**Background**

Storage tanks are repainted by people on ropes or scaffolding, who lose days to wind and to masking what stands nearby. A start-up wants a crawler that climbs upright steel tank walls and spray-paints them in vertical lanes. Its first units go to painting contractors for paid pilot jobs.

**Goals**

- Paint 150 m² an hour in lanes 15 m high and 200 mm wide.
- Never drive over the wet coat.
- Work on flat walls and on the outside of tanks from 16 m across, on steel from 6 mm, over welds that stand up to 4 mm.
- Catch the overspray. The edge of the spray enclosure must be settable to 20 to 30 mm off the wall.
- Carry 30 kg of hanging hose; a separate rope carries the rest.
- On a stop or a loss of supply, shut the gun and stay put, with grip for twice the hanging weight (friction 0.5).

**Constraints**

- At most 90 kg without the hanging hose.
- A trailer at the tank's foot gives 48 V through a 16 A breaker, paint at up to 250 bar, compressed air, and suction through a 152 mm hose.
- A fall arrester with two hooks limits a fall to 6 kN.
- Outdoor work in rain and paint mist, IP54.
- Twelve units a year, with parts at no more than €30,000 a unit.
- The maker is a small machine builder. Its largest printer takes 360 mm each way, and any special tool must pay for itself within two years' output.

# The design

## What the wall asks for

At the mass limit, 90 kg of crawler and 30 kg of hose weigh 1,180 N. Twice that at a friction of 0.5 needs 2 × 1,180 / 0.5 = 4.7 kN of pull toward the wall. Each kilogram saved takes 39 N off that, so the plates are cut out as trusses.

A 16 m tank bulges 206² / 16,000 = 2.7 mm toward the belly between the wheels. A hood beside the crawler sees the wall fall away about 18 mm and lean about 4°.

An arrested fall puts 6 kN into the frame.

## Gripping, and keeping off the wet lane

| Choice | Taken | Rejected, and why |
|---|---|---|
| Grip | Magnet pack under the belly, rubber tyres | Suction cups leak at welds. Magnetic steel wheels at a friction of 0.2 would need 2.5 times the pull. |
| Hood | Beside the wheels, on a boom | Behind the wheels it can paint one way only: 3 m² in 86 s is 125 m² an hour, short of 150. |
| Drive | Four driven wheels, steered by the speed difference of the sides | Two driven wheels need 74 N·m each, more than the 54 that the motor chosen below can hold. |

The hood's middle lies 595 mm beside the chassis centre. On a flat wall the lane's near edge is then 255 mm clear of the wheels, and the crawler paints both up and down.

## A magnet that can be let go

Twelve neodymium blocks, 50 × 50 × 25 mm, sit in an aluminium frame under a 19 mm steel yoke. The estimated pull is 4.8 kN on 6 mm plate, still to be tested. The pack hangs 16 mm up the lane from the middle, which favours the upper wheels, the ones that the weight tries to lift.

The stainless cover runs 10.2 mm off a flat wall, and 8.7 mm with the tyres squashed by 1.5 mm. The smallest tank takes 2.7 mm of this, which leaves 6 mm for a 4 mm weld.

A crawler that clings this hard cannot be lifted off by hand. An M12 jack nut therefore draws the pack back 30 mm in 30 / 1.75 = 17 turns. Two 16 mm shoulder screws guide it. One runs in slotted bushes, so small errors in pitch do not jam it. Drawing the pack back frees some 75 kg on an upright wall, so a hoist must hold the crawler by its two arrester eyes before the nut is turned.

## Torque at each wheel

Climbing at the mass limit takes 1,180 × 0.125 / 4 = 37 N·m a wheel, before rolling losses. A 0.64 N·m motor on a 100 to 1 gearbox at 85 % gives 54 N·m continuously.

Lane changes are harder, because the tyres scrub. The worst wheel is estimated to need 100 N·m at a friction of 0.5 and 150 at 0.8. The drive peaks at 155, which is thin.

- **Axle:** 155 N·m in the 22 mm stem of 42CrMo4 is 74 MPa of shear, before the keyway's notch effect.
- **Bearings:** two 7205 back to back take the tilting load of the scrubbing tyre: 110 N·m over some 50 mm between their load centres is 2.2 kN each, against a static rating of about 10 kN.
- **Brake:** 1 N·m, spring-applied, on each motor shaft. Four hold 4 × 100 / 0.125 = 3.2 kN.

All four drives share their pieces, except for left and right head caps. That serves the cost limit.

## Boom: two settings for a round tank

The boom slides from 15 mm nearer the wall to 45 mm further out, and the hood tilts 5° each way. Clamp levers hold both. They are set once for a tank, so motors here would buy nothing. On the 16 m tank the slide gives 15 mm and the tilt about 2 mm more, so the rim can stand at 20 mm.

Both arms are 25.4 × 50.8 × 3.18 mm box tube. A hood of about 18 kg bends them some 1.1 mm down the lane (88 N an arm, 401 mm beyond the nearer of two supports that stand 307 mm apart).

The levers must not carry a fall by friction. Four steel slide bushes take it, but not evenly, for the eyes pull nearer the wall than any bush. With the boom fully in, the bush nearer the wall on each side takes 3 × 84 / 44 = 5.7 kN. Over 62 mm² that is 92 MPa of shear, with some 240 MPa of bending, about the proof stress of their 303 steel. They need a stronger steel before release.

## Hood: keeping the mist in

The gun's tip sits 300 mm off the wall and sprays through a liner, which ends below it. Suction draws mist through a grille at the rim, up between liner and shell, and into the 152 mm hose. An air knife round the rim blows a curtain at the wall. Air also enters behind the nozzle through a horn, and a cowl leads it down past the gun.

The shell is 636 × 368 mm at its flange. A mould for twelve a year would not pay back, so it is printed. Halves, or a middle piece of full width, exceed the 360 mm printer; two ends and two sides fit. Conductive paint on shell and duct, and bond wires on cage and hose, lead off the charge of airless spraying.

## Materials and how each family is made

| Pieces | Material | Process | What it asks of the shape |
|---|---|---|---|
| Side plates, cross members, boom cheeks | Aluminium 6061-T6 | Laser, then milled or drilled | Flat plates with truss windows |
| Arms, pivot post | Aluminium 6061-T6 | Sawn box tube | Crush sleeves under the arms' screws |
| Bumpers, arches, hoops | Aluminium 6061-T4 | Bent tube | One tube size; T4 bends more readily than T6 |
| Cage plates, hose rail | Aluminium 5052-H32 | Laser, some folded | Mostly TIG-welded joints |
| Shell, duct, horn | PETG | Printed | Flanges or flat mouths to stand on |
| Control box, motor heads | ASA | Printed | Melted-in inserts; stands sunlight |
| Liner | Conductive HDPE | Vacuum-formed | Tapered oval |
| Tyres | NBR | Compression-moulded | Tread drafted to draw outward |
| Axles | 42CrMo4 | Turned | Stem, bearing and seal seats in one chucking |
| Magnet yoke | Steel S235 | Laser, milled | Guide seats and threads in one set-up |

The tyre mould serves 48 tyres a year. It and the liner's tool are the forming tools that the design needs.

Gearboxes, frameless motors, brakes, gun, flow meter, valves, sensors and connectors are bought.

## Stop chain, cables and hoses

Two relays in series feed one 24 V line. It opens the brakes, feeds the gun's pilot valve and releases the motor drivers. Losing it stops the wheels, sets the brakes and shuts the gun.

The umbilical and suction hose share a printed cuff, which a strap hangs from an eye on the upper arm. The supply cable is clipped to a stay, so a tug goes to the plastic box's corner posts and not to its thin wall. The paint whip is held at the magnet bridge, the boom and the cage.

## Building and servicing it

1. Dowel the cross pieces between the side plates and hang the magnet pack.
2. Bolt each gearbox and axle cartridge together through the side plate, then fit wheels and bumpers.
3. Add paint line, control box and boom.
4. Lower the welded cage over the shell and duct. Screw grille, liner and air knife on from below.
5. Hang the hood on its pivots and connect the hoses.

A hatch with two thumb screws gives a hand the way to the spray tip. Paint waits behind that tip at up to 250 bar, so before the hatch comes off, the paint pressure must be let off at the trailer with the gun open, so that none stays behind a clogged tip, and then the hand valve under the lower arm shut, which vents the gun's pilot air and keeps the gun closed. Six screws free a wheel; for the front wheel beside the hood, the hood comes off first.

## Check against the brief

| Target | Verdict |
|---|---|
| 150 m²/h | Met by travel: at 0.35 m/s a lane takes 43 s, and a 2.9 m shift run out and back 16.6 s, so 182 m²/h. Film quality to be tested. |
| Off the wet coat | Met, 255 mm clear on a flat wall and about 230 mm on the 16 m tank, where the tilted hood sprays nearer the wheels; on a full lap of a tank, the last 0.7 m must wait until the first lanes are dry |
| Tanks from 16 m, 4 mm welds | Met, about 2 mm left under the pack |
| Rim 20 to 30 mm off | Met, set by hand: about 20 to 27 mm round the rim on the 16 m tank, less while the wheels away from the hood stand on a weld |
| Overspray caught | To be tested |
| 30 kg of hose | Met: 37 N·m against 54, before rolling losses |
| Twice the weight held | To be tested: the estimated pull holds 2.4 kN against 2 × 1.03 kN on 6 mm plate, and less while wheels stand on a weld; if the test on a 4 mm weld shows under 2.06 / 0.5 = 4.1 kN of pull, plus 39 N for each kilogram that the crawler weighs over 75, the pack must pull harder before the first pilot job, and the drives, which have only 3 % in hand, need more peak torque to match, at a cost in mass |
| Gun shut, brakes set on a stop or loss of supply | To be tested; the circuit is laid out for it |
| 90 kg | Met on an estimate of 75 kg; to be weighed |
| 48 V, 16 A | Met for climbing on an estimate of 620 W, which is 13 A; lane changes to be tested, and run slower if they draw more than 16 A: 150 m²/h leaves 29 s for each |
| Paint at 250 bar | Paint hoses are rated 350 bar, but flow meter and gun only 250, so the trailer must keep its pressure peaks below that; assembled line to be tested |
| 6 kN fall | Not shown: the slide bushes nearer the wall reach about their proof stress in bending, and must be of stronger steel before the test |
| IP54 | To be tested |
| €30,000 | Not costed; served by like drives, cut plate, stock tube and printed shells; the parts list must be priced before release |
| Tools paid back in two years | Not costed; only tyre and liner need forming tools, whose price must be set against their saving over 24 units before they are ordered |

One trade-off I accept, and two points that stay open:

- The frame is rigid. On small tanks lanes change in a long S with the gun shut, never by a sharp turn.
- On thick, grippy plate the peak torque has only 3 % in hand, on an estimate. The scrub must be measured there before release; if it needs more than 155 N·m, stronger motors must go in, and above 200 N·m stronger gearboxes too.
- Nothing here is certified for explosive atmospheres, so solvent paints need a site assessment first. For these paints the sensors, drives and control box must give way to types certified for the zone it finds, at a price and mass to be worked out; until then only water-based paint is sprayed, and only on tanks whose own contents and vents make no such zone.

The model does not yet include a stronger magnet pack, drives with more peak torque, slide bushes of stronger steel, or certified sensors, drives and control box; it still has the pack, drives, bushes, sensors and box described here.

design.py (build123d, millimetres) builds the pieces and their assembly, and ends with product, the parts list, where each made piece names the folder of its shop programs. Its other words: bodies: what moves as one, the first standing still; joins: how the copies of a body hold; joints: a tree, each at 0 in the pose drawn; stops: copies that meet at the end of a range; couples: gears, screws, belts and cables; rolls: how it runs on the floor; cables: drawn only; order: each copy with the way it comes from, and how far; show: about six seconds of the product at work; along: threaded on before the wire is fixed; yearly: how many are made in a year; spec: the ratings, loads, sizes and flows of such a product; drives: what moves each axis; tools: tool points with their payload; harnesses: wires and cables with their ends, holds and runs, cut to length. Part 1 of 5:

FILE: design.py
"""Magnetic crawler that spray-paints steel tanks. The wall is z = 0, y runs up the lane, x along the axles toward the hood."""

from functools import cache
from math import acos, asin, atan2, cos, degrees, dist, pi, radians, sin, sqrt, tan

from build123d import *


# Screws in metal are set with medium thread locker; nuts have nylon inserts. Cut edges are broken by hand.

# ---------------------------------------------------------------- stock
FOIL, SHEET, PLATE_3, PLATE_5, PLATE_6, PLATE_8, PLATE_10, PLATE_13, PLATE_16, PLATE_19, PLATE_25 = 0.76, 2.28, 3.04, 4.76, 6.35, 7.94, 9.53, 12.7, 15.88, 19.05, 25.4
TUBE_D, TUBE_WALL, TUBE_BEND = 22.225, 2.3, 50  # 7/8 inch tube
PITCH = {3: 0.5, 4: 0.7, 5: 0.8, 6: 1, 8: 1.25, 10: 1.5, 12: 1.75}
CLEAR = {3: 3.4, 4: 4.5, 5: 5.5, 6: 6.6, 8: 9, 10: 10.5}
WASHERS = {3: (3.2, 7, 0.5), 4: (4.3, 9, 0.8), 5: (5.3, 10, 1), 6: (6.4, 12, 1.6), 12: (13, 24, 2.5)}  # ISO 7089: bore, outside, thickness
G18 = 9.728  # ISO 228 pipe thread G1/8
TAB_BEND = 8  # inner radius of tabs that are folded in 4.76 plate
CLIP_W, CLIP_BAND, CLIP_LINER, CLIP_LIP, CLIP_BEND, CLIP_FOOT = 12, 0.8, 1.5, 0.8, 1.5, 1.8  # rubber-lined P-clips, DIN 3016
CLIP_REACH, CLIP_WRAP = {6: 11.5, 10: 13}, {6: (4, 275), 10: (5.34, 285)}  # by their size: from the loop to the screw; the rubber's straight run and its arc


def polar(radius, *angles):
    return [(radius * cos(radians(a)), radius * sin(radians(a))) for a in angles]


def corners(x, y):
    return [(x, y), (-x, y), (-x, -y), (x, -y)]


def flipped(points):
    return [(-x, y) for x, y in reversed(points)]


# ---------------------------------------------------------------- wheels and axles (z: distance from the crawler's middle)
WHEEL_R, AXLE_Y, WHEEL_IN, WHEEL_OUT = 125, 129, 174, 240
RIM_R, RIM_BORE_R, LIP_R, SPOKE_FACE, SPOKE_BACK = 108, 103, 119, 237, 223
SPOKES, SPOKE_W, SPOKE_END_R, HUB_R, WINDOW_R = 9, 17, 96, 36, 3.5
HUB_BOLTS, HUB_PILOT_R, HUB_SINK = polar(24, *range(0, 360, 60)), 10, 5
TREADS, TREAD_W, TREAD_DEPTH, TREAD_SWEEP, TREAD_DRAFT, TYRE_EDGE = 44, 2.2, 3.5, 14, 45, 2
TREAD_RINGS, RING_W, RING_DEPTH = (-15, 15), 3, 3  # grooves round the tyre, from its middle
BEARING_Z, BEARING_W, SPACER_W = (167, 187), 15, 5  # two 7205 back to back take the 110 N m of tyre scrub
CIRCLIP_Z, SEAL_Z, LOCKNUT_Z = 202, 207, 160
STEM_R, STEM_END, AXLE_KEY_Z, AXLE_KEY_L, AXLE_KEY_SINK = 11, 100, 128, 50, 3.5  # at 155 N m: 74 MPa of shear, 130 MPa on the key
NOSE_TAP, NOSE_DEPTH = 6, 12  # for a puller
FRAME_X = 160  # inner faces of the side plates
FRAME_OUT = FRAME_X + PLATE_8
SPIGOT_R, FLANGE_R, FLANGE_TOP, FLANGE_BOLT_R, DIAGONALS = 34, 50, 174, 43, (45, 135, 225, 315)
# Turned outlines, as (radius, z)
WHEEL_OUTER = [(RIM_R - 1, WHEEL_IN), (RIM_R, WHEEL_IN + 1), (RIM_R, SPOKE_FACE), (LIP_R, SPOKE_FACE), (LIP_R, WHEEL_OUT - 1), (LIP_R - 1, WHEEL_OUT)]
WHEEL_DISH = [(SPOKE_END_R + 6, WHEEL_OUT), (SPOKE_END_R + 1, SPOKE_FACE), (HUB_PILOT_R, SPOKE_FACE)]
WHEEL_INNER = [(RIM_BORE_R + 1, WHEEL_IN), (RIM_BORE_R, WHEEL_IN + 1), (RIM_BORE_R, SPOKE_BACK - 3), (RIM_BORE_R - 3, SPOKE_BACK),
               (HUB_PILOT_R + 0.8, SPOKE_BACK), (HUB_PILOT_R, SPOKE_BACK + 0.8), (HUB_PILOT_R, SPOKE_FACE)]
AXLE_THREAD, AXLE_RELIEF = (157, 164.5), (11.3, 164.5, 167.5)  # M25 x 1.5 for a KM5 locknut
AXLE_STEM = [(STEM_R - 0.8, STEM_END), (STEM_R - 0.01, STEM_END + 0.8), (STEM_R - 0.01, 156.6), (12.505, 158.1), (12.505, 202), (15.5, 202), (15.5, 205), (18.4, 205),
             (20, 207), (20, 215), (30.5, 215), (31, 215.5), (31, 222.5)]
AXLE_NOSE = [(9.2, 236), (9.98, 235.2), (9.98, SPOKE_BACK), (30.5, SPOKE_BACK), (31, 222.5)]
CARTRIDGE_OUTER = [(35, 214), (36, 213), (36, FLANGE_TOP), (FLANGE_R - 0.5, FLANGE_TOP), (FLANGE_R, FLANGE_TOP - 0.5), (FLANGE_R, FRAME_OUT)]
CARTRIDGE_SPIGOT = [(33.2, 164), (SPIGOT_R - 0.02, 164.8), (SPIGOT_R - 0.02, FRAME_OUT), (FLANGE_R, FRAME_OUT)]
CARTRIDGE_BORE = [(31.4, 214), (31, 213), (31, SEAL_Z), (26.5, SEAL_Z), (26, SEAL_Z - 0.5), (26, BEARING_Z[0]), (23, BEARING_Z[0]), (23, 164)]
CIRCLIP_GROOVE = (27.5, CIRCLIP_Z, CIRCLIP_Z + 2.15)  # DIN 472
INNER_SPACER, OUTER_SPACER = (12.6, 15.5), (23, 25.9)

# ---------------------------------------------------------------- motors (z: from the gearbox flange)
MOTOR_X, MOTOR_RISE, REAR_LEAN, FRONT_LEAN = 108, 110, 20, 57
DRIVES = [("front right", 1, AXLE_Y, FRONT_LEAN), ("front left", -1, AXLE_Y, FRONT_LEAN), ("rear right", 1, -AXLE_Y, REAR_LEAN), ("rear left", -1, -AXLE_Y, REAR_LEAN)]
GEAR_CUBE, RATIO, ADAPTER_H = 90, 100, 22
GEAR_SEAM, STAGE_SEAMS, ADAPTER_SEAMS, GEAR_RIBS = 1, (52, 70), (95, 103), (4, 14, 8, 1.5)  # ribs: grooves between them, pitch, width, depth
MOTOR_R, MOTOR_SQUARE, MOTOR_FLANGE, MOTOR_TOP, SHIELD_TOP = 31, 64, 8, 52, 62
MOTOR_BOLTS = polar(35, *DIAGONALS)  # 60 mm servo flange: pilot 50, bolt circle 70, shaft 14
SHIELD_BOLTS, BRAKE_BOLTS = polar(28, 60, 120, 240, 300), polar(24, 90, 210, 330)
FRONT_BEARING_Z, STATOR_Z, REAR_BEARING_Z, SHAFT_END, MOTOR_KEY_Z, BRAKE_KEY_Z = 1, 17, 49, 95, -16, 67
STATOR_D, STATOR_BORE, STACK, WINDING, ROTOR_D, ROTOR_BORE = 50, 35, 25, 4, 33.8, 26
ROTOR_Z = STATOR_Z - 2
BRAKE_D, BRAKE_H, BRAKE_DISC, BRAKE_PLATE, BRAKE_GAP = 56, 29, 5, 3, 0.15
LEAD_SLOT_W, LEAD_R, ENCODER_D, ENCODER_H = 9, 21, 6, 2.5
MOTOR_OUTER = [(30.5, MOTOR_TOP), (MOTOR_R, MOTOR_TOP - 0.5), (MOTOR_R, MOTOR_FLANGE), (40, MOTOR_FLANGE), (40, 0)]
MOTOR_PILOT = [(24.4, -3), (24.98, -2.4), (24.98, 0), (40, 0)]
MOTOR_BORE = [(25.5, MOTOR_TOP), (25.02, MOTOR_TOP - 0.5), (25.02, STATOR_Z), (23.9, STATOR_Z), (23.9, 12), (16.5, 12), (15.995, 11.5),
              (15.995, FRONT_BEARING_Z), (13.5, FRONT_BEARING_Z), (13.5, -3)]
SHAFT_DRIVE_END = [(6.4, -27), (6.99, -26.4), (6.99, 0), (7.503, 1), (7.503, 10), (9.5, 10), (9.5, 12), (14.5, 12), (14.5, ROTOR_Z)]
SHAFT_BRAKE_END = [(3.7, SHAFT_END), (3.99, SHAFT_END - 0.3), (3.99, 57.5), (4.6, 57.5), (5.002, 57), (5.002, REAR_BEARING_Z), (7, REAR_BEARING_Z),
                   (7, 45), (12.4, 45), (12.98, 44.4), (12.98, ROTOR_Z), (14.5, ROTOR_Z)]
SHIELD_OUTER = [(24.5, REAR_BEARING_Z), (24.96, REAR_BEARING_Z + 0.5), (24.96, MOTOR_TOP), (MOTOR_R, MOTOR_TOP), (MOTOR_R, SHIELD_TOP - 0.5)]
SHIELD_FACE = [(MOTOR_R - 0.5, SHIELD_TOP), (MOTOR_R, SHIELD_TOP - 0.5)]
# Both inner rings sit on k5 seats. The front bearing locates the shaft; the rear outer ring slides in an H6 bore, against a wave spring
WAVE_Z, WAVE_H, WAVE_T, WAVE_RADII, WAVES = 57, 1.5, 0.3, (10.6, 12.8), 3
SHIELD_BORE = [(13.5, REAR_BEARING_Z), (13.005, REAR_BEARING_Z + 0.5), (13.005, WAVE_Z + WAVE_H), (10, WAVE_Z + WAVE_H), (10, SHIELD_TOP)]
# Blue head: half width, end of the straight sides, half width of the flat end, its distance
NECK, HEAD, HEAD_WALL = (35, 20, 15, 50), (43, 30, 27, 56), 3
NECK_Z, FLARE_Z, HEAD_Z, TUB_SCREW_Z = 46, 75, 89, 57
NECK_SEAL_Z, NECK_CORD, NECK_GROOVE = 49, 2, [(31, 47.8), (32.6, 47.8), (32.6, 49.8), (31, 51.4)]  # O-ring squeezed 20 %
DRIVER_Z, BOARD_T, STANDOFF = 98, 1.6, 25
DRIVER_POSTS, DRIVER_NOTCH = [(26, -40), (-26, -40), (0, 34.5)], (26, -38)
GASKET_T, GASKET_SET = 3, 2.2  # closed-cell EPDM foam, free and squeezed
CAP_Z, CAP_ROOF = DRIVER_Z + BOARD_T + STANDOFF, 151
TUB_TOP = CAP_Z - GASKET_SET
CAP_GLAND_Z, CAP_GLAND_ANGLE, CAP_PAD = 138, 65, 4.5

# ---------------------------------------------------------------- magnet pack (z: from the pole faces)
PACK_Y, POLE_Z, PACK_LIFT, PACK_W, PACK_L = 16, 11, 30, 115, 339
MAGNET, MAGNET_H, MAGNET_PITCH, MAGNET_ROWS, MAGNET_PLAY, RELIEF_D = 50, 25, 53, 6, 0.2, 7
POCKET_Y = [MAGNET_PITCH * (k - (MAGNET_ROWS - 1) / 2) for k in range(MAGNET_ROWS)]
RAMP_L, RAMP_ANGLE, COVER_RAMP, COVER_H, COVER_BEND = 11, 30, 10.5, 23, 1
PACK_BOLTS, PACK_TAPPED, COVER_BOLTS = corners(45, PACK_L / 2 - 6), 13, [(-25, 16), (25, 16)]
YOKE_TOP = MAGNET_H + PLATE_19
GUIDES, GUIDE_D, GUIDE_L, GUIDE_SEAT, GUIDE_BUSH_L = [(-44, 0), (44, 0)], 16, 90, 18, 15
# The right screw guides the pack. The left one runs in slotted bushes, which keep it from turning and let the pitch stray 0.45 mm either way.
# Both screws stand square on spot faces, which are milled in one set-up with their threads.
FLOAT_SEAT, FLOAT_BORE, FLOAT_SLOT, SPOT_FACE_D, GUIDE_FOOT = 19, 16.15, 0.8, 20, YOKE_TOP - 0.5
FLOAT_BUSH = [(FLOAT_SEAT / 2 - 0.25, GUIDE_BUSH_L), (FLOAT_SEAT / 2 + 0.03, GUIDE_BUSH_L - 1), (FLOAT_SEAT / 2 + 0.03, 0)]  # 0.06 tight
JACK_D, JACK_L, JACK_FOOT, JACK_HOLE, COLLAR_D, COLLAR_T = 12, 125, 15, 13, 25, 4
KEEPER, KEEPER_BORE, KEEPER_BOLTS, KEEPER_RECESS = (30, 18), 22.5, [(-22, 0), (22, 0)], (COLLAR_D + 0.4, WASHERS[JACK_D][2] + COLLAR_T + 0.3)

# ---------------------------------------------------------------- chassis
CROSS_Y, CROSS_LOW, CROSS_HIGH = (-200, 200), 56, 146
FRAME_Y = (CROSS_Y[0], PACK_Y, CROSS_Y[1])  # the magnet bridge stands between the cross members
BRIDGE_TOP, ARCH_Z, ARCH_X = POLE_Z + GUIDE_FOOT + GUIDE_L, POLE_Z + YOKE_TOP + PACK_LIFT, 66
BRIDGE_FEET, BRIDGE_WINDOW, WHIP_WAY, WHIP_HOLE = (-125, -80, 80, 125), ((106, 104), 44), (22, 112), 20
PAINT_HOSE_D, PAINT_CLIP_D = 11, 10  # the return hose, and the whip in its guard; the clips that grip them
CROSS_BOLT_Z, CROSS_DOWEL_Z = (70, 132), 101
CROSS_TOP_NODES, CROSS_LOW_NODES = (-135, -76, 0, 76, 135), (-110, -38, 38, 110)
BELLY_W, BELLY_Z = 280, CROSS_LOW - PLATE_6
BELLY_BOLTS = [(x, y) for y in CROSS_Y for x in CROSS_LOW_NODES] + [(x, PACK_Y) for x in BRIDGE_FEET]
BUMPER_TOP, BUMPER_LEAN, BUMPER_X, BUMPER_END_X = (-275, 128), 27, 171, 132
CAP_HALF, CAP_BOLT, CAP_LUG, CAP_SLIT = 24, 17.5, 10, 0.6  # bumper cap


def on_bumper(down, out=0):
    """(y, z) on the rear bumper's leaning plane, from its upper tube."""
    a = radians(BUMPER_LEAN)
    return BUMPER_TOP[0] - down * sin(a) - out * cos(a), BUMPER_TOP[1] - down * cos(a) + out * sin(a)


SADDLES = [on_bumper(0), on_bumper(2 * TUBE_BEND)]
SIDE_END = [(-225, 152), on_bumper(-CAP_HALF), on_bumper(2 * TUBE_BEND + CAP_HALF), on_bumper(2 * TUBE_BEND + CAP_HALF, -18), (-225, 48)]
SIDE_TOWER = [(288, 230), (145, 280), (105, 280), (85, 185)]
SIDE_OUTLINE = SIDE_END + flipped(SIDE_END[1:]) + SIDE_TOWER + [(30, 152), (-30, 152), (-85, 185), (-175, 185)]
SIDE_TRUSS = [[(-252, 140), (-214, 144), (-214, 96), (-272, 96)], [(-282, 96), (-222, 96), (-298, 40)], [(-298, 28), (-214, 92), (-214, 60)]]
SIDE_WINDOWS = SIDE_TRUSS + [flipped(w) for w in SIDE_TRUSS] + [[(98, 184), (176, 184), (118, 246)], [(176, 184), (250, 212), (140, 252)]]
for side, post in ((-1, PACK_Y - 14), (1, PACK_Y + 14)):
    SIDE_WINDOWS += [[(side * 72, 160), (post, 140), (post, 54), (side * 72, 100)], [(side * 72, 100), (post, 54), (side * 128, 54)]]
GEARBOX_BOLTS = [(y - v, WHEEL_R + u) for _, _, y, lean in DRIVES[::2] for u, v in polar(FLANGE_BOLT_R, *(a + lean for a in DIAGONALS))]

# ---------------------------------------------------------------- control box (leaning with the rear motors, from the rear axle)
BOX_W, BOX_LOW, BOX_HIGH, BOX_FLOOR, BOX_RIM, BOX_TOP, BOX_WALL = 128, -121, 69, 106, 178, 192, 3
BOX_MID, BOX_L = (BOX_LOW + BOX_HIGH) / 2, BOX_HIGH - BOX_LOW
LID_BOLTS = [(x, BOX_MID + y) for x, y in corners(BOX_W / 2 - 7, BOX_L / 2 - 7)]
PANE_W, PANE_L, PANE_T, LID_SINK = 102, 156, 3, 3
LID_STOP_D, BREATHER = 7, (-2, -72)  # the breather evens out the pressure as the box warms and cools
CONTROLLER_W, CONTROLLER_L, CONTROLLER_MID, CONTROLLER_Z = 120, 104, 2, 116
CONTROLLER_POSTS, BOX_BOLTS = corners(55, 47), [(x, 12 + y) for x, y in corners(40, 28)]
TOP_GLAND_Z, DRIVE_GLAND_X, PORT_Z, COUPLING_X, SUPPLY_X, METER_GLAND_X = 162, (-21, 21, 42, -42), 124, (-17, 7), 36, -41
FLOOR_PAD, FLOOR_PAD_T = [(28, -30), (62, -30), (62, 54), (28, 54)], 3  # ties the box's screws to its side walls
# Both couplings and the exhaust's silencer pass through the wall and seal on the valve's own face, so that no air enters the box
PORT_HOLE, PORT_SEAL, PORT_HEXAGON, VALVE_X, VALVE_BOLTS = 18.5, 2, 12, sum(COUPLING_X) / 2, [(0, -9), (-18, 22), (18, 22)]
VALVE_PORTS, VALVE_BODY, VALVE_COIL = [*((x - VALVE_X, 0) for x in COUPLING_X), (0, 19)], (50, 44, 28), (0, 41, -15)  # ports: outlet, supply, exhaust
SUPPLY_MOUTH, SUPPLY_PLUG_L, SENSOR_MOUTH, SENSOR_PLUG_L, SOCKET_TAIL, LONG_TAIL = 18, 56, 10, 40, 9, 12.5  # M23 and M12 round connectors
# The inlet plate carries socket, valve and gland, and is screwed to the box's solid corner posts: 100 N on the plug leaves the printed wall under 3 MPa.
INLET_W, INLET_LOW, INLET_TOP = 124, 101, 158
INLET_BOLTS = [(x, (BOX_FLOOR + INLET_TOP) / 2 + z) for x, z in corners(56, 20)]
INLET_HOLES = [([(SUPPLY_X, PORT_Z)], 20.3), ([(METER_GLAND_X, PORT_Z)], 12.3),
               *(([(VALVE_X + x, PORT_Z + z) for x, z in points], d) for points, d in ((VALVE_PORTS, PORT_HOLE), (VALVE_BOLTS, CLEAR[4])))]
# Its stay reaches out under the plug; two clips on one screw take the pull of the supply cable and the air hose
STAY_X, STAY_W, STAY_L, STAY_ANGLE, SUPPLY_CABLE_D, AIR_HOSE_D = 28, 26, 128, 101, 10, 6
STAY_BOLT = (STAY_X - SUPPLY_X + CLIP_REACH[SUPPLY_CABLE_D], STAY_L - 8)
TRAY_W, TRAY_T, TRAY_END, TRAY_FOOT, TRAY_BEND = 124, PLATE_6, 56, 56, 8
TRAY_Y = CROSS_Y[0] - PLATE_16 / 2
TRAY_Z = WHEEL_R + (BOX_FLOOR - TRAY_T + (TRAY_Y + AXLE_Y) * sin(radians(REAR_LEAN))) / cos(radians(REAR_LEAN))
TRAY_START = (TRAY_Y + AXLE_Y) * cos(radians(REAR_LEAN)) + (TRAY_Z - WHEEL_R) * sin(radians(REAR_LEAN))
TRAY_BOLTS = [(-52, 137), (-15, 137), (-52, 65), (52, 65)]
METER, METER_D, METER_T, METER_OUTLET_Z = (30, 122), 76, 24, 110
METER_BOLTS = [(METER[0] + x, METER[1] + z) for x, z in polar(28, 50, 230)]
METER_Y = TRAY_Y - TRAY_T - METER_T / 2
PIPE_D, PIPE_WALL, PIPE_BEND, PIPE_GRIP = 9.525, 1.5, 20, 12
PIPE = [(METER[0] - METER_D / 2, METER_Y, METER[1]), (-50, METER_Y, METER[1]), (-50, -310, 168), (-100, -310, 168)]
PAINT_FILTER_L, BRACKET_BOLTS = 120, [(-250, 143), (-228, 144.5)]

# ---------------------------------------------------------------- sockets and their pins
DRIVE_SOCKET_Y, SUPPLY_SOCKET_Y, DRIVER_SOCKETS = 11, -35, [(0, 20), (0, -30), (13, -31)]  # supply, motor, brake
DRIVE_NETS, SENSOR_SIGNALS = ("+48V", "GND", "ENABLE", "CANH", "CANL"), ("GAP", "FAN1", "FAN2")
SENSOR_NETS = ("FIELD", SENSOR_SIGNALS[1], "GND", SENSOR_SIGNALS[0], SENSOR_SIGNALS[2])  # M12, IEC 61076-2-101: 24 V on pin 1, 0 V on pin 3
SUPPLY_NETS = ("+48V", "GND", "STOP1", "A", "+48V", "GND", "STOP2", "B")
PHASE_PINS = (3, 1, 4)  # U, V, W

# ---------------------------------------------------------------- boom
# For a hood on the left, both arms and the hood are turned half round about z; eyes and clamp boss change sides.
ARM_W, ARM_H, ARM_WALL, ARM_TIP = 25.4, 50.8, 3.18, 875
HOOD_X, HOOD_Y, ARM_SPAN = 595, 175, 173.6  # the arms' inner faces lie ARM_SPAN from the hood's middle
LOWER_ARM_START, LOWER_ARM_Z, UPPER_ARM_START, UPPER_ARM_Z = -215, 329, -420, 193
LOWER_FACE, UPPER_FACE = HOOD_Y - ARM_SPAN, HOOD_Y + ARM_SPAN
CHEEK_X, ARM_BOLT = FRAME_X - PLATE_13 / 2, 13
CHEEK_OUTLINE = [(LOWER_FACE, 304), (LOWER_FACE, 356), (16, 396), (114, 400), (300, 250), (UPPER_FACE, 222), (UPPER_FACE, 168), (300, 156),
                 (232, 156), (195, 200), (100, 200), (85, 262), (40, 304)]
CHEEK_HOLES, CHEEK_HOLE, CHEEK_SLOPE = [(58, 364), (123, 354), (176, 311), (229, 268)], (46, 38, 14), -39
CHEEK_WINDOWS = [[(138, 208), (196, 208), (204, 246), (138, 298)], [(202, 204), (240, 162), (256, 162), (256, 224), (208, 240)],
                 [(46, 320), (92, 270), (114, 290), (114, 324), (80, 338)], [(282, 160), (326, 172), (326, 222), (282, 250)]]
CHEEK_CLIP_AT, CHEEK_CLIP_DEPTH = 70, 12  # the paint whip's clip, down the top edge and between two holes
GAP_CLAMPS, GAP_RANGE = [(125, 262), (268, 218)], (-15, 45)
STUD_D, SLIDE_D, SLOT_W, TILT_SLOT_W, LEVER_WASHER = 8, 12, 12.2, 10, 4
SLIDE_L, SLIDE_HEAD = 19.5, 3  # the cheeks slide on four steel bushes, which take the levers' threads and the shear of an arrested fall
SLIDE_BUSH = [(SLIDE_D / 2 - 0.6, SLIDE_L), (SLIDE_D / 2 - 0.03, SLIDE_L - 0.6), (SLIDE_D / 2 - 0.03, PLATE_8), (SLIDE_D / 2 + 0.02, PLATE_8 - 0.5), (SLIDE_D / 2 + 0.02, 0),
              (9, 0), (9, -SLIDE_HEAD)]
SCALE_Y, SCALE_STEP, TICK_L, TICK_W, TICK_DEPTH = 133, 5, (4, 7), 0.37, 0.3  # the gap is read against the top of the tower
PIVOT_X, PIVOT_Z, TILT_ARM, TILT_RANGE = 555, 317, 170, (-5, 5)
PIVOT_POST_TOP, PIVOT_SHOULDER, PIVOT_PLAY, THRUST_WASHER, QUADRANT_INSET = 338, 30, 0.3, 4, (ARM_W - PLATE_5) / 2
BUSH_OUTER = [(7.5, ARM_W), (8.03, ARM_W - 1), (8.03, 0)]
BUSH_BORE = [(6.5, ARM_W), (6.1, ARM_W - 0.4), (6.1, 0)]
EYE_X, EARTH_X, THROTTLE_X, THROTTLE_BOLT, THROTTLE_H, THROTTLE_L = (100, -100, -395), (-40, 470), 172, 12, 16, 112
# Sleeves keep screws from crushing the tubes: outside, wall, length
EYE_SLEEVE, ARM_SLEEVE, HOOP_SLEEVE = (15.875, 1.6, ARM_W), (9.525, 1.5, ARM_W), (7.938, 1.3, TUBE_D)
EYE_HOLE, ARM_HOLE, HOOP_HOLE, EARTH_HOLE = 16, 9.6, 8, 7
TIE_MOUNT_H, TIES_ON_TOP, TIES_UNDER = 5, (110, 210, 320), (-125, -40, 40)
ARM_TIE_X, TIE_W, TIE_T, TRUNK_D, CORDSET_D = 265, 4.8, 1.2, 6.2, 4.3  # a tie round the lower arm and the sensors' trunk cable

# ---------------------------------------------------------------- hood (x and y from its middle; ovals as half axes)
# Mist goes through the grille, between liner and shell and up the hose to the filter in the trailer.
# Shell and duct are sealed inside and out with conductive, solvent-proof epoxy paint, which lies against the earthed cage.
RIM_Z, RIM_SEAT_Z = 20, 24
GRILLE_Z = RIM_SEAT_Z + PLATE_10
KNIFE_Z = GRILLE_Z - PLATE_13
SHELL_Z, SHELL_FLANGE, SHELL_WALL, SHELL_TOP = GRILLE_Z + SHEET, 4, 3, 240
FLOOR_Z = SHELL_Z + SHELL_FLANGE
FLOOR_TOP, DUCT_Z = FLOOR_Z + PLATE_5, SHELL_TOP + PLATE_3
SHELL_ROWS = [(SHELL_Z, 284, 162), (100, 279, 147), (160, 260, 132), (205, 229, 124), (SHELL_TOP, 194, 120)]
SEAM_X, SEAM_RIB, SEAM_T, SEAM_BOLTS = 100, 14, 3, [(147.5, 90), (124, 190)]
SENSOR_Z, SENSOR_SEAT, SENSOR_NUT = 122, (131, 147), (24, 4)
BEAD, BEAD_Y, BEAD_LEAN = (50, 20), 126, 13  # a raised bead stiffens the wall round each sensor: radii of its ring and its section
# Each sensor looks down a tube to a window in the liner. The hood's suction draws clean air in at two vents, past the lens and out of the window
SENSOR_BARREL, SENSOR_WINDOW, PURGE_ROWS, PURGE_WALL, PURGE_VENT_X, PURGE_VENT_D, PURGE_GAP = 26, 12, [(150, 56), (76, 23)], 2.5, 22.5, 9, 0.6  # rows: y, side
TAPPINGS = [((264, 56, 61), 35, 7), ((237, 80, 88), 50, 13), ((176, 92, 175), 63, 17)]  # for a suction gauge, shut by screws: place, bearing, rise
TAPPING_H, TAPPING_PAD = 2, [(-24, -10), (24, -10), (0, 30)]
DUCT_ROWS = [(DUCT_Z, 176, 104), (300, 162, 102), (370, 130, 94), (425, 92, 81), (462, 76, 76)]
DUCT_WALL, DUCT_FLANGE, DUCT_SEAM, DUCT_LAP, DUCT_SOCKET, SPIGOT_TOP, DECK_OVAL = 3, 4, 358, 8, (138, 97), 527, (194, 120)
HORN_ROWS = [(55, 412, 96, 96), (100, 432, 100, 58), (150, 450, 126, 42), (192, 460, 164, 36)]  # x, z, width, height
HORN_VENT = [(16, 409), (26, 417), (26, 428), (0, 454)]  # one half
SPIGOT_BEAD = [(-DUCT_WALL, 0), (0, 0), (0.7, 1), (0.7, 2.7), (-1, 4.7), (-DUCT_WALL, 4.7)]  # from the spigot's edge
COWL_WALL, COWL_SIDE, COWL_BACK = 5, [(54, DUCT_Z), (54, 372), (30, 405), (30, 428), (0, 458)], [(-72, DUCT_Z), (-72, 256), (-26, 325)]
# A hand reaches the spray tip and its guard through a hatch in the duct's outer end
HATCH_Z, HATCH_OPENING, HATCH_COVER, HATCH_T, HATCH_BOSS = 299, (48, 35), (58, 51), 3, 4  # half widths and heights
HATCH_SEATS = [(175, HATCH_Z - 42), (151, HATCH_Z + 42)]  # x, z
HORN_BOLT, HORN_GAP, HORN_CAP = 72, 3, (134, 34, 23)  # cap: between its lobes, waist, lobe radius
RIM_OVAL, KNIFE_INNER = (306, 184), (270, 148)
# Air knife, outward from its inner edge. Notches in a dam share 12 L/s at 0.3 bar out of the plenum into a groove, which feeds one unbroken slot
KNIFE_GROOVE, PLENUM, KNIFE_REBATE, GROOVE_DEPTH, PLENUM_DEPTH, KNIFE_SLOT, LIP_PLAY = (2, 5.5), (8, 18), 21, 5, 10.5, 0.6, 0.1
NOTCHES, NOTCH_W, NOTCH_DEPTH, RIM_SINK_D = 60, 2.4, 0.6, 8
FEED_X, FEED_D, FEED_LOBE, STUB_D, STUB_H = -303, 16, 15, 19.05, 53
GRILLE_OPENING, GRILLE_SLOT_IN, GRILLE_SLOT_OUT = (235, 113), (253, 131), (269, 147)
LINER_ROWS, LINER_T, LINER_FLANGE, LINER_FLANGE_T = [(SHELL_Z, 236, 114), (250, 60, 38)], 1.5, (248, 126), 1.6


def on_oval(a, b, *angles):
    """Points in all four quarters of an oval."""
    return [p for t in angles for p in corners(round(a * cos(radians(t))), round(b * sin(radians(t))))]


RIM_BOLTS, DECK_BOLTS = on_oval(296, 174, 15, 42, 80), on_oval(186, 113, 25, 70)
SHELL_BOLTS, LINER_BOLTS = on_oval(296, 174, 28), on_oval(243, 121, 45)
FEED, SIGHT = (FEED_X, 0), (-FEED_X, 0)  # the gap sensor sees the wall through the second
TIP_Z, GUN_W, GUN_LOW, GUN_HIGH, GUN_PORT_Z = 300, 44, 330, 420, (343, 377, 399)
STEM_L, NIPPLE_D = 140, 16  # each nipple's shoulder covers its bonded seal, ISO 1179
GUN_POST_AT, GUN_POST_D, GUN_POST_H = (70, 38), 12.7, 130  # beside the way from the hatch to the tip
GUN_CLAMP_Z, GUN_CLAMP_T, GUN_BOLT, GUN_PINCH, GUN_SLIT = 356, PLATE_13, 15, 13, 5
BAND = [(322, 64), (171, 168), (0, 220)]  # one quarter of the band's inside
END_H, NODE_H, WAIST_H = 130, 86, 34
END_L, FLANK_L, SKIRT_L = 2 * BAND[0][1], dist(BAND[0], BAND[1]), dist(BAND[1], BAND[2])
FLANK_SLANT, SKIRT_SLANT = (degrees(atan2(b[1] - a[1], a[0] - b[0])) for a, b in zip(BAND, BAND[1:]))
STRAP_BOLT, STRAP_BOLT_Z, STRAP_LEG, STRAP_Z, STRAP_BEND = 12, (35, 69), 20, (27, 77), 3.2  # flank and skirt are screwed to a strap inside their corner
END_HOLES, END_HOLE_D, LEG_SLOT = [(END_L / 2 + 10 * k - 15, END_H - 12) for k in range(4)], 3.2, (156, 128, 36, 14)  # slot: x, z, length, width
POST_X, POST_Y, POST_FOOT, KNEE_Z, CROWN = 165, 145, 150, 352, (132, 97, 475)
HOOP_Z, HOOP_REACH, HOOP_BEND, STRUT_Y = (172, 325), 317, 96, 37
CROSSBAR_X, CROSSBAR_D = 86, 15.875
CHEEK_Y = POST_Y + TUBE_D / 2
CAGE_CHEEK = [(140, FLOOR_TOP), (172, FLOOR_TOP), (172, 338), (-226, 338), (-226, 296), (-172, 270), (-172, FLOOR_TOP), (-140, FLOOR_TOP),
              (-140, 150), (-124, 166), (124, 166), (140, 150)]
BOSS_D, PIVOT_BOSS_D, BOSS_SPIGOT, BOSS_DEPTH, BOSS_STUD, BOSS_TAPPED = 25, 30, 24, 10, 18, 18
# Each pivot screw is tightened to 20 N m in a tempered steel insert, which bears its shoulder's 500 MPa and takes its thread.
# The insert is driven with a screw and a jam nut, to 30 N m with high-strength locker; its flange presses the welded boss with 35 MPa
INSERT_D, INSERT_PITCH, INSERT_L, INSERT_FLANGE, INSERT_RELIEF = 16, 1.5, 15, 3, (6.9, -2.5)
PIVOT_BOSS_L = ARM_SPAN + ARM_W + PIVOT_PLAY - PIVOT_SHOULDER - CHEEK_Y - PLATE_5 - INSERT_FLANGE
CLAMP_BOSS_L = ARM_SPAN + QUADRANT_INSET - CHEEK_Y - PLATE_5
CAGE_EARTHS = [(-100, 322), (20, 322)]
# A rail between the inner posts carries the sensors' splitter. Its wing holds both paint hoses in line with the gun's nipples
RAIL_HALF, RAIL_Z, RAIL_UPRIGHT, WING_Z, WING_L, CLIP_SPACER = 150, (278, 318), 40, (322, 386), 45, 10
SPLITTER, SPLITTER_AT, SPLITTER_BOLTS, SPLITTER_PORTS = (78, 28, 16), (66, 298), [(-32, -8), (32, 8)], [(0, 0), (17, 0), (-17, 0)]
PANEL_T = 5
LOWER_PANEL = [(-222, 167), (142, 167), (165, 289), (-182, 289), (-224, 210)]
LOWER_PANEL_BOLTS = [(-130, 173), (110, 173), (130, 283), (-130, 283)]
UPPER_PANEL = [(-102, -8), (163, -8), (120, 112), (-96, 112)]
UPPER_PANEL_BOLTS = [(42, 28), (-88, 105), (100, 105)]
HANDLE_ANGLES, HANDLE_D, HANDLE_H = (38, 90), 12, 40
HANDLE_SPAN = 2 * HOOP_BEND * sin(radians(HANDLE_ANGLES[1] - HANDLE_ANGLES[0]) / 2)
HANDLE_FEET = [(HOOP_REACH - HOOP_BEND + x, side * (POST_Y - HOOP_BEND + y)) for side in (-1, 1) for x, y in polar(HOOP_BEND, *HANDLE_ANGLES)]
GAP_SENSOR, GAP_SENSOR_BOLT, GAP_LENSES = (26, 84, 36), 14, [(-6.5, 0), (-6.5, 24)]

# ---------------------------------------------------------------- hoses
HOSE_BORE, HOSE_D, HOSE_WIRE, HOSE_PITCH, COLLAR_Z, COLLAR_H = 152, 162, 3, 31, 487, 40
HOSE = [(HOOD_X, HOOD_Y, COLLAR_Z), (HOOD_X, HOOD_Y, 635), (35, -60, 565), (-655, -245, 315), (-820, -580, 290), (-955, -905, 275)]
HOSE_BENDS = (92, 1200, 220, 900)
HELIX_START, HELIX_GROOVE = 48, (18, 3.5)  # a turn of the helix crosses the cuff's parting at its middle, so that both halves have the same grooves
UMBILICAL_D, CUFF_BACK, CUFF_L, CUFF_WALL, CUFF_SPAN, CUFF_SLIT = 70, 160, 104, 7, 128, 0.5
CUFF_FLANGE, CUFF_EYE_X, CUFF_BOLTS = 7, -100, [(x, y) for x in (-95, CUFF_SPAN + 47) for y in (-38, 38)]


# ================================================================ features used by many pieces
UP, DOWN = (Align.CENTER, Align.CENTER, Align.MIN), (Align.CENTER, Align.CENTER, Align.MAX)


def anticlockwise(points):
    points = [p for p, q in zip(points, [*points[1:], points[0]]) if dist(p, q) > 1e-6]
    area = sum(p[0] * q[1] - p[1] * q[0] for p, q in zip(points, points[1:] + points[:1]))
    return points if area > 0 else points[::-1]


def outline(points, radius=0, plane=Plane.XY):
    """Sketch of a polygon with rounded corners."""
    with BuildSketch(plane) as sketch:
        Polygon(*anticlockwise(points), align=None)
        if radius:
            fillet(sketch.vertices(), radius)
    return sketch.sketch


def half_section(*runs):
    """Sketch to revolve about Z, through runs of (radius, z)."""
    return outline([p for run in runs for p in run], plane=Plane.XZ)


def inset(points, by):
    """The polygon whose sides lie further in."""
    points, moved = [Vector(p) for p in anticlockwise(points)], []
    for before, p, after in zip(points[-1:] + points, points, points[1:] + points[:1]):
        n, m = (Vector(-d.Y, d.X).normalized() for d in (p - before, after - p))
        moved.append(tuple(p + (n + m) * (by / (1 + n.dot(m))))[:2])
    return moved


def truss_windows(bays, bar, radius, depth):
    """Cuts the bays of a truss, given by their nodes, and leaves bars of that width."""
    for bay in bays:
        extrude(outline(inset(bay, bar / 2), radius), depth, mode=Mode.SUBTRACT)


def rounds(points, d, low, high, plane=Plane.XY, mode=Mode.ADD):
    """Round bosses between two heights over a plane."""
    with Locations(*[plane.location * Pos(x, y, low) for x, y in points]):
        Cylinder(d / 2, high - low, align=UP, mode=mode)


def holes(points, d, low, high, plane=Plane.XY):
    rounds(points, d, low, high, plane, Mode.SUBTRACT)


def hexagon(across_flats, low, high, plane=Plane.XY, mode=Mode.ADD):
    extrude(outline(polar(across_flats / sqrt(3), *range(0, 360, 60)), plane=plane.offset(low)), high - low, mode=mode)


def groove(inner, outer, low, high):
    revolve(half_section([(inner, low), (outer, low), (outer, high), (inner, high)]), Axis.Z, mode=Mode.SUBTRACT)


def keyway_plane(floor, z):
    return Plane((0, floor, z), x_dir=(0, 0, 1), z_dir=(0, 1, 0))


def keyway(width, length, floor, z):
    """DIN 6885 keyway in the +y side of a shaft."""
    with BuildSketch(keyway_plane(floor, z)) as slot:
        SlotOverall(length, width)
    extrude(slot.sketch, width, mode=Mode.SUBTRACT)


@cache
def oval_body(rows, more=0):
    """Smooth solid through level ovals (z, a, b), grown by more."""
    with BuildPart() as body:
        for z, a, b in rows:
            with BuildSketch(Plane.XY.offset(z)):
                Ellipse(a + more, b + more)
        loft()
    return body.part


def bent_path(points, radii):
    """Centre line of straights and bends, from its corner points."""
    points, edges = [Vector(p) for p in points], []
    start = points[0]
    for before, p, after, radius in zip(points, points[1:], points[2:], radii):
        u, v = (p - before).normalized(), (after - p).normalized()
        half = acos(u.dot(v)) / 2
        a, b = p - u * radius * tan(half), p + v * radius * tan(half)
        if (a - start).length > 1e-6:
            edges.append(Edge.make_line(start, a))
        edges.append(Edge.make_three_point_arc(a, p + (v - u).normalized() * radius * (1 / cos(half) - 1), b))
        start = b
    return Wire(edges + [Edge.make_line(start, points[-1])])


def tube_along(path, d, wall):
    with BuildSketch(Plane(path @ 0, z_dir=path % 0)) as ring:
        Circle(d / 2)
        if wall:
            Circle(d / 2 - wall, mode=Mode.SUBTRACT)
    sweep(ring.sketch, path, is_frenet=len(path.edges()) == 1)


def tab_face(root, angle):
    """The inner face of a tab that leaves a plate along the root's y and is folded toward its z."""
    return Plane(root.location * Pos(0, 0, PLATE_5 + TAB_BEND) * Rot(angle, 0, 0) * Pos(0, 0, -TAB_BEND))


def tab_outline(width, length, plane):
    with BuildSketch(plane) as tab:
        Rectangle(width, length, align=(Align.CENTER, Align.MIN))
        fillet(tab.vertices().group_by(Axis.Y)[-1], 4)
    return tab.sketch


def folded_tab(root, angle, width, length):
    edge = outline([(x, PLATE_5 / 2 + z) for x, z in corners(width / 2, PLATE_5 / 2)], plane=Plane(root.location * Plane.XZ.location))
    revolve(edge, Axis(root.offset(PLATE_5 + TAB_BEND).origin, root.x_dir), angle)
    extrude(tab_outline(width, length, tab_face(root, angle)), -PLATE_5)


CENTRE = [(0, 0)]


# ================================================================ chassis
@cache
def make_side_plate():
    with BuildPart() as plate:
        extrude(outline(SIDE_OUTLINE, 3), PLATE_8)
        truss_windows(SIDE_WINDOWS, 10, 4, PLATE_8)
        holes(SADDLES + flipped(SADDLES), TUBE_D, 0, PLATE_8)
        holes([(-AXLE_Y, WHEEL_R), (AXLE_Y, WHEEL_R)], 2 * SPIGOT_R, 0, PLATE_8)
        holes(GEARBOX_BOLTS, CLEAR[6], 0, PLATE_8)
        holes([(y, z) for y in FRAME_Y for z in CROSS_BOLT_Z], CLEAR[8], 0, PLATE_8)
        holes([(y, CROSS_DOWEL_Z) for y in FRAME_Y], 6.02, 0, PLATE_8)
        holes(GAP_CLAMPS, SLIDE_D, 0, PLATE_8)
        holes(BRACKET_BOLTS, 5, 0, PLATE_8)
        for face in saddle_faces():
            holes([(-CAP_BOLT, 0), (CAP_BOLT, 0)], 4, -12, 0, face)
    return plate.part


def saddle_faces():
    """The side plate's edge at each bumper saddle."""
    a = radians(BUMPER_LEAN)
    return [Plane((-end * y, z, PLATE_8 / 2), x_dir=(end * sin(a), -cos(a), 0), z_dir=(end * cos(a), sin(a), 0)) for end in (-1, 1) for y, z in SADDLES]


def frame_ends(thickness):
    return [Plane((side * FRAME_X, 0, thickness / 2), x_dir=(0, 1, 0), z_dir=(side, 0, 0)) for side in (-1, 1)]


def frame_holes(thickness, feet):
    """A cross piece's holes for the side plates and the belly plate."""
    for end in frame_ends(thickness):
        holes([(z, 0) for z in CROSS_BOLT_Z], 8, -20, 0, end)
        holes([(CROSS_DOWEL_Z, 0)], 5.98, -10, 0, end)
    holes([(x, thickness / 2) for x in feet], 6, -12, 0, Plane.XZ.offset(-CROSS_LOW))


@cache
def make_cross_member():
    top, low = CROSS_HIGH - 13, CROSS_LOW + 13
    bays = [[(a, top), (b, top), (x, low)] for a, b, x in zip(CROSS_TOP_NODES, CROSS_TOP_NODES[1:], CROSS_LOW_NODES)]
    bays += [[(a, low), (b, low), (x, top)] for a, b, x in zip(CROSS_LOW_NODES, CROSS_LOW_NODES[1:], CROSS_TOP_NODES[1:])]
    with BuildPart() as member:
        extrude(outline([(-FRAME_X, CROSS_LOW), (FRAME_X, CROSS_LOW), (FRAME_X, CROSS_HIGH), (-FRAME_X, CROSS_HIGH)]), PLATE_16)
        truss_windows(bays, 12, 8, PLATE_16)
        holes(TRAY_BOLTS, 6, 0, PLATE_16)
        frame_holes(PLATE_16, CROSS_LOW_NODES)
    return member.part


BRIDGE_DECK = Plane((0, BRIDGE_TOP, PLATE_25 / 2), x_dir=(1, 0, 0), z_dir=(0, 1, 0))


@cache
def make_magnet_bridge():  # the middle cross member; the magnet pack hangs in its arch
    half, (window, size) = [(ARCH_X, ARCH_Z), (ARCH_X, CROSS_LOW), (FRAME_X, CROSS_LOW), (FRAME_X, BRIDGE_TOP)], BRIDGE_WINDOW
    with BuildPart() as bridge:
        with BuildSketch() as face:
            Polygon(*half, *flipped(half), align=None)
            fillet(face.vertices().group_by(Axis.Y)[1], 8)
            with Locations(window, *flipped([window])):
                RectangleRounded(size, size, 10, mode=Mode.SUBTRACT)
        extrude(amount=PLATE_25)
        holes([WHIP_WAY, *flipped([WHIP_WAY])], WHIP_HOLE, 0, PLATE_25)
        frame_holes(PLATE_25, BRIDGE_FEET)
        for guide, seat in zip(GUIDES, (FLOAT_SEAT, GUIDE_SEAT)):
            holes([guide], seat, ARCH_Z - BRIDGE_TOP, 0, BRIDGE_DECK)
        holes(CENTRE, JACK_HOLE, ARCH_Z - BRIDGE_TOP, 0, BRIDGE_DECK)
        holes(KEEPER_BOLTS, 5, -12, 0, BRIDGE_DECK)
    return bridge.part


@cache
def make_belly_plate():
    with BuildPart() as plate:
        with BuildSketch():
            RectangleRounded(BELLY_W, 2 * CROSS_Y[-1] + PLATE_16, 12)
            with Locations((0, PACK_Y)):
                RectangleRounded(PACK_W + 8, PACK_L + 10, 4, mode=Mode.SUBTRACT)
        extrude(amount=PLATE_6)
        holes(BELLY_BOLTS, CLEAR[6], 0, PLATE_6)
    return plate.part


BUMPER_HALF = [(BUMPER_END_X, 0), (BUMPER_X + TUBE_BEND, 0), (BUMPER_X + TUBE_BEND, -2 * TUBE_BEND)]
BUMPER = [(x, y, 0) for x, y in BUMPER_HALF + flipped(BUMPER_HALF)]


@cache
def make_bumper():
    with BuildPart() as bumper:
        tube_along(bent_path(BUMPER, [TUBE_BEND] * 4), TUBE_D, TUBE_WALL)
    return bumper.part


@cache
def make_bumper_cap():
    half = [(CAP_HALF, CAP_SLIT), (CAP_HALF, CAP_LUG), (13, CAP_LUG), (12, 15), (6, 19)]
    with BuildPart() as cap:
        extrude(outline(half + flipped(half), 0.8), PLATE_8)
        holes(CENTRE, TUBE_D, 0, PLATE_8)
        holes([(-CAP_BOLT, PLATE_8 / 2), (CAP_BOLT, PLATE_8 / 2)], 4.3, -CAP_LUG, 0, Plane.XZ)
    return cap.part


# ================================================================ magnet pack
def pack_section(ramp, high):
    """Along y, with a ramp at each end that rides over welds."""
    half = [(PACK_L / 2 - ramp, 0), (PACK_L / 2, ramp * tan(radians(RAMP_ANGLE))), (PACK_L / 2, high)]
    return half + flipped(half)


PACK_ENDS = [Plane((0, side * PACK_L / 2, 0), x_dir=(-side, 0, 0), z_dir=(0, side, 0)) for side in (1, -1)]
POCKET = (MAGNET + MAGNET_PLAY, MAGNET / 2 + MAGNET_PLAY)
RELIEFS = corners(POCKET[0], POCKET[1] - RELIEF_D / 2)

@cache
def magnet_pocket():
    """Takes one pair of magnets; its corners are relieved for theirs."""
    with BuildSketch() as pocket:
        Rectangle(2 * POCKET[0], 2 * POCKET[1])
        with Locations(*RELIEFS):
            Circle(RELIEF_D / 2)
    return pocket.sketch


@cache
def make_magnet_frame():  # the magnets are potted in it with epoxy
    with BuildPart() as frame:
        extrude(outline(pack_section(RAMP_L, MAGNET_H), plane=Plane.YZ), PACK_W / 2, both=True)
        for y in POCKET_Y:
            extrude(Pos(0, y) * magnet_pocket(), MAGNET_H, mode=Mode.SUBTRACT)
        holes(PACK_BOLTS, 5, MAGNET_H - PACK_TAPPED, MAGNET_H)
        for end in PACK_ENDS:
            holes(COVER_BOLTS, 4, -12, 0, end)
    return frame.part


@cache
def make_magnet_yoke():
    with BuildPart() as yoke:
        extrude(outline(corners(PACK_W / 2, PACK_L / 2), 3), PLATE_19)
        holes(PACK_BOLTS, CLEAR[5], 0, PLATE_19)
        holes(GUIDES + CENTRE, JACK_D, 0, PLATE_19)
        holes(GUIDES, SPOT_FACE_D, GUIDE_FOOT - MAGNET_H, PLATE_19)
    return yoke.part


@cache
def make_slotted_bush():  # pressed in with its slot toward the other guide, and greased
    with BuildPart() as bush:
        revolve(half_section([(0, 0), (0, GUIDE_BUSH_L)], FLOAT_BUSH), Axis.Z)
        with BuildSketch():
            SlotCenterToCenter(FLOAT_SLOT, FLOAT_BORE)
        extrude(amount=GUIDE_BUSH_L, mode=Mode.SUBTRACT)
    return bush.part


@cache
def make_magnet_cover():  # bedded in the potting
    inside = pack_section(COVER_RAMP, 2 * COVER_H)
    with BuildPart() as cover:
        extrude(outline(inset(inside, -FOIL), COVER_BEND + FOIL, Plane.YZ), PACK_W / 2, both=True)
        extrude(outline(inside, COVER_BEND, Plane.YZ), PACK_W / 2, both=True, mode=Mode.SUBTRACT)
        split(bisect_by=Plane.XY.offset(COVER_H), keep=Keep.BOTTOM)
        for end in PACK_ENDS:
            holes(COVER_BOLTS, CLEAR[4], 0, FOIL, end)
    return cover.part


@cache
def make_nut_keeper():  # holds the jack nut by its collar, so that it drives the pack both ways
    with BuildPart() as keeper:
        extrude(outline(corners(*KEEPER), 6), PLATE_10)
        holes(CENTRE, KEEPER_BORE, 0, PLATE_10)
        holes(CENTRE, KEEPER_RECESS[0], 0, KEEPER_RECESS[1])
        holes(KEEPER_BOLTS, CLEAR[5], 0, PLATE_10)
    return keeper.part


# ================================================================ wheels and axles
@cache
def spoke_window():
    """The opening between two spokes, about +x."""
    half = 180 / SPOKES
    with BuildSketch() as window:
        Polygon(*inset([(0, 0), *polar(2 * SPOKE_END_R, -half, half)], SPOKE_W / 2), align=None)
        Circle(SPOKE_END_R, mode=Mode.INTERSECT)
        fillet([v for v in window.vertices() if abs(v.Y) > 1 or v.X < HUB_R], WINDOW_R)
    return window.sketch


@cache
def make_wheel():
    with BuildPart() as wheel:
        revolve(half_section(WHEEL_OUTER, WHEEL_DISH, WHEEL_INNER[::-1]), Axis.Z)
        for k in range(SPOKES):
            extrude(Pos(0, 0, SPOKE_BACK) * Rot(0, 0, k * 360 / SPOKES) * spoke_window(), SPOKE_FACE - SPOKE_BACK, mode=Mode.SUBTRACT)
        holes(HUB_BOLTS, CLEAR[6], SPOKE_BACK, SPOKE_FACE)
        holes(HUB_BOLTS, 11, SPOKE_FACE - HUB_SINK, SPOKE_FACE)
    return wheel.part


@cache
def make_tyre():
    middle, reach = (WHEEL_IN + SPOKE_FACE) / 2, (SPOKE_FACE - WHEEL_IN) / 2 + 1
    vee = [(-TREAD_SWEEP / 2, middle - reach), (TREAD_SWEEP / 2, middle), (-TREAD_SWEEP / 2, middle + reach)]
    chevrons = [outline([(y - half, z) for y, z in vee] + [(y + half, z) for y, z in vee[::-1]], plane=Plane.YZ.offset(WHEEL_R - TREAD_DEPTH + rise))
                for rise, half in ((0, TREAD_W / 2), (2 * TREAD_DEPTH, TREAD_W / 2 + 2 * TREAD_DEPTH * tan(radians(TREAD_DRAFT))))]
    with BuildPart() as tyre:
        revolve(half_section([(RIM_R + 0.05, WHEEL_IN), (WHEEL_R - TYRE_EDGE, WHEEL_IN), (WHEEL_R, WHEEL_IN + TYRE_EDGE), (WHEEL_R, SPOKE_FACE - TYRE_EDGE),
                              (WHEEL_R - TYRE_EDGE, SPOKE_FACE), (RIM_R + 0.05, SPOKE_FACE)]), Axis.Z)
        tread = loft(chevrons, ruled=True, mode=Mode.PRIVATE)
        with PolarLocations(0, TREADS):
            add(tread, mode=Mode.SUBTRACT)
        for z in TREAD_RINGS:
            flank = [(WHEEL_R - RING_DEPTH, RING_W / 2), (WHEEL_R + 1, RING_W / 2 + 1)]
            revolve(half_section([(r, middle + z - w) for r, w in flank], [(r, middle + z + w) for r, w in flank[::-1]]), Axis.Z, mode=Mode.SUBTRACT)
    return tyre.part


@cache
def make_axle():
    with BuildPart() as axle:
        revolve(half_section([(0, AXLE_STEM[0][1])], AXLE_STEM, AXLE_NOSE[::-1], [(0, AXLE_NOSE[0][1])]), Axis.Z)
        groove(AXLE_RELIEF[0], 14, *AXLE_RELIEF[1:])
        keyway(6, AXLE_KEY_L, STEM_R - AXLE_KEY_SINK, AXLE_KEY_Z)
        holes(CENTRE, NOSE_TAP, AXLE_NOSE[0][1] - NOSE_DEPTH, AXLE_NOSE[0][1])
        holes(HUB_BOLTS, 6, 215, SPOKE_BACK)
    return axle.part


@cache
def make_bearing_housing():
    with BuildPart() as housing:
        revolve(half_section(CARTRIDGE_OUTER, CARTRIDGE_SPIGOT[::-1], CARTRIDGE_BORE[::-1]), Axis.Z)
        groove(20, *CIRCLIP_GROOVE)
        holes(polar(FLANGE_BOLT_R, *DIAGONALS), CLEAR[6], FRAME_OUT, FLANGE_TOP)
    return housing.part


def spacer(inner, outer):
    with BuildPart() as ring:
        Cylinder(outer, SPACER_W, align=UP)
        holes(CENTRE, 2 * inner, 0, SPACER_W)
    return ring.part


@cache
def make_inner_spacer():
    return spacer(*INNER_SPACER)


@cache
def make_outer_spacer():
    return spacer(*OUTER_SPACER)


# ================================================================ motors
@cache
def make_motor_housing():
    with BuildPart() as housing:
        revolve(half_section(MOTOR_OUTER, MOTOR_PILOT[::-1], MOTOR_BORE[::-1]), Axis.Z)
        Box(MOTOR_SQUARE, MOTOR_SQUARE, 4 * MOTOR_TOP, mode=Mode.INTERSECT)
        holes(MOTOR_BOLTS, CLEAR[4], 0, MOTOR_FLANGE)
        holes(SHIELD_BOLTS, 3, MOTOR_TOP - 8, MOTOR_TOP)
    return housing.part


@cache
def make_motor_shaft():
    with BuildPart() as shaft:
        revolve(half_section([(0, SHAFT_DRIVE_END[0][1])], SHAFT_DRIVE_END, SHAFT_BRAKE_END[::-1], [(0, SHAFT_END)]), Axis.Z)
        keyway(5, 16, 4, MOTOR_KEY_Z)
        keyway(2, 8, 2.8, BRAKE_KEY_Z)
        holes(CENTRE, ENCODER_D + 0.1, SHAFT_END - ENCODER_H, SHAFT_END)
    return shaft.part


@cache
def make_end_shield():  # its top is the brake's friction face
    with BuildPart() as shield:
        revolve(half_section(SHIELD_OUTER, SHIELD_FACE[::-1], SHIELD_BORE[::-1]), Axis.Z)
        with BuildSketch(Plane.XY.offset(REAR_BEARING_Z)):
            SlotCenterPoint((0, -MOTOR_R), (0, -LEAD_R), LEAD_SLOT_W)
        extrude(amount=SHIELD_TOP, mode=Mode.SUBTRACT)
        holes(SHIELD_BOLTS, CLEAR[3], MOTOR_TOP, SHIELD_TOP)
        holes(BRAKE_BOLTS, 3, SHIELD_TOP - 7, SHIELD_TOP)
        for low in (-MOTOR_R, MOTOR_R - 8):
            holes([(0, TUB_SCREW_Z)], 4, low, low + 8, Plane.YZ)
    return shield.part


def head_section(sizes, z, less=0):
    """Round at +y, with two slanted corners at -y."""
    radius, side, flat, end = sizes
    half = [(radius, radius), (radius, -side), (flat, -end)]
    straight = [p for p in inset(half + flipped(half), less) if p[1] < 0]
    with BuildSketch(Plane.XY.offset(z)) as section:
        with BuildLine():
            Polyline((less - radius, 0), *straight, (radius - less, 0))
            CenterArc((0, 0), radius - less, 0, 180)
        make_face()
    return section.sketch


@cache
def make_head_tub():
    with BuildPart() as tub:
        skin = loft([head_section(s, z) for s, z in ((NECK, NECK_Z), (NECK, FLARE_Z), (HEAD, HEAD_Z), (HEAD, TUB_TOP))], ruled=True)
        loft([head_section(s, z, HEAD_WALL) for s, z in ((NECK, SHIELD_TOP), (NECK, FLARE_Z + 1), (HEAD, HEAD_Z + 1), (HEAD, TUB_TOP))], ruled=True, mode=Mode.SUBTRACT)
        with Locations((0, -MOTOR_R, MOTOR_TOP)):  # way for the motor leads
            Box(16, 26, SHIELD_TOP - MOTOR_TOP, align=UP, mode=Mode.SUBTRACT)
        rounds(DRIVER_POSTS, 8, NECK_Z, DRIVER_Z)
        add(skin, mode=Mode.INTERSECT)
        rounds([(0, TUB_SCREW_Z)], 9.6, -NECK[0], NECK[0], Plane.YZ)  # seats of the sealing washers
        holes(CENTRE, 2 * MOTOR_R + 0.3, NECK_Z, DRIVER_Z)
        revolve(half_section(NECK_GROOVE), Axis.Z, mode=Mode.SUBTRACT)
        holes(DRIVER_POSTS, 4, DRIVER_Z - 8, DRIVER_Z)
        holes([(0, TUB_SCREW_Z)], CLEAR[4], -HEAD[0], HEAD[0], Plane.YZ)
    return tub.part


@cache
def make_head_gasket():
    with BuildPart() as gasket:
        extrude(head_section(HEAD, 0, -0.5), GASKET_T)
        extrude(head_section(HEAD, 0, HEAD_WALL + 0.5), GASKET_T, mode=Mode.SUBTRACT)
    return gasket.part


def cap_gland_plane(side):
    a = radians(CAP_GLAND_ANGLE)
    return Plane((0, 0, CAP_GLAND_Z), x_dir=(cos(a), side * sin(a), 0), z_dir=(-side * sin(a), cos(a), 0)).offset(HEAD[0] + 0.5)


def head_cap(side):
    with BuildPart() as cap:
        extrude(head_section(HEAD, CAP_Z), CAP_ROOF + HEAD_WALL - CAP_Z)
        chamfer(cap.edges().group_by(Axis.Z)[-1], 2)
        extrude(head_section(HEAD, CAP_Z, HEAD_WALL), CAP_ROOF - CAP_Z, mode=Mode.SUBTRACT)
        rounds(CENTRE, 21, -CAP_PAD - 0.5, 0, cap_gland_plane(side))
        holes(CENTRE, 12.3, -2 * CAP_PAD, 0, cap_gland_plane(side))
        rounds(DRIVER_POSTS, 8, CAP_Z, CAP_ROOF)
        holes(DRIVER_POSTS, CLEAR[3], CAP_Z, CAP_ROOF + HEAD_WALL)
    return cap.part


@cache
def make_right_head_cap():
    return head_cap(1)


@cache
def make_left_head_cap():
    return head_cap(-1)
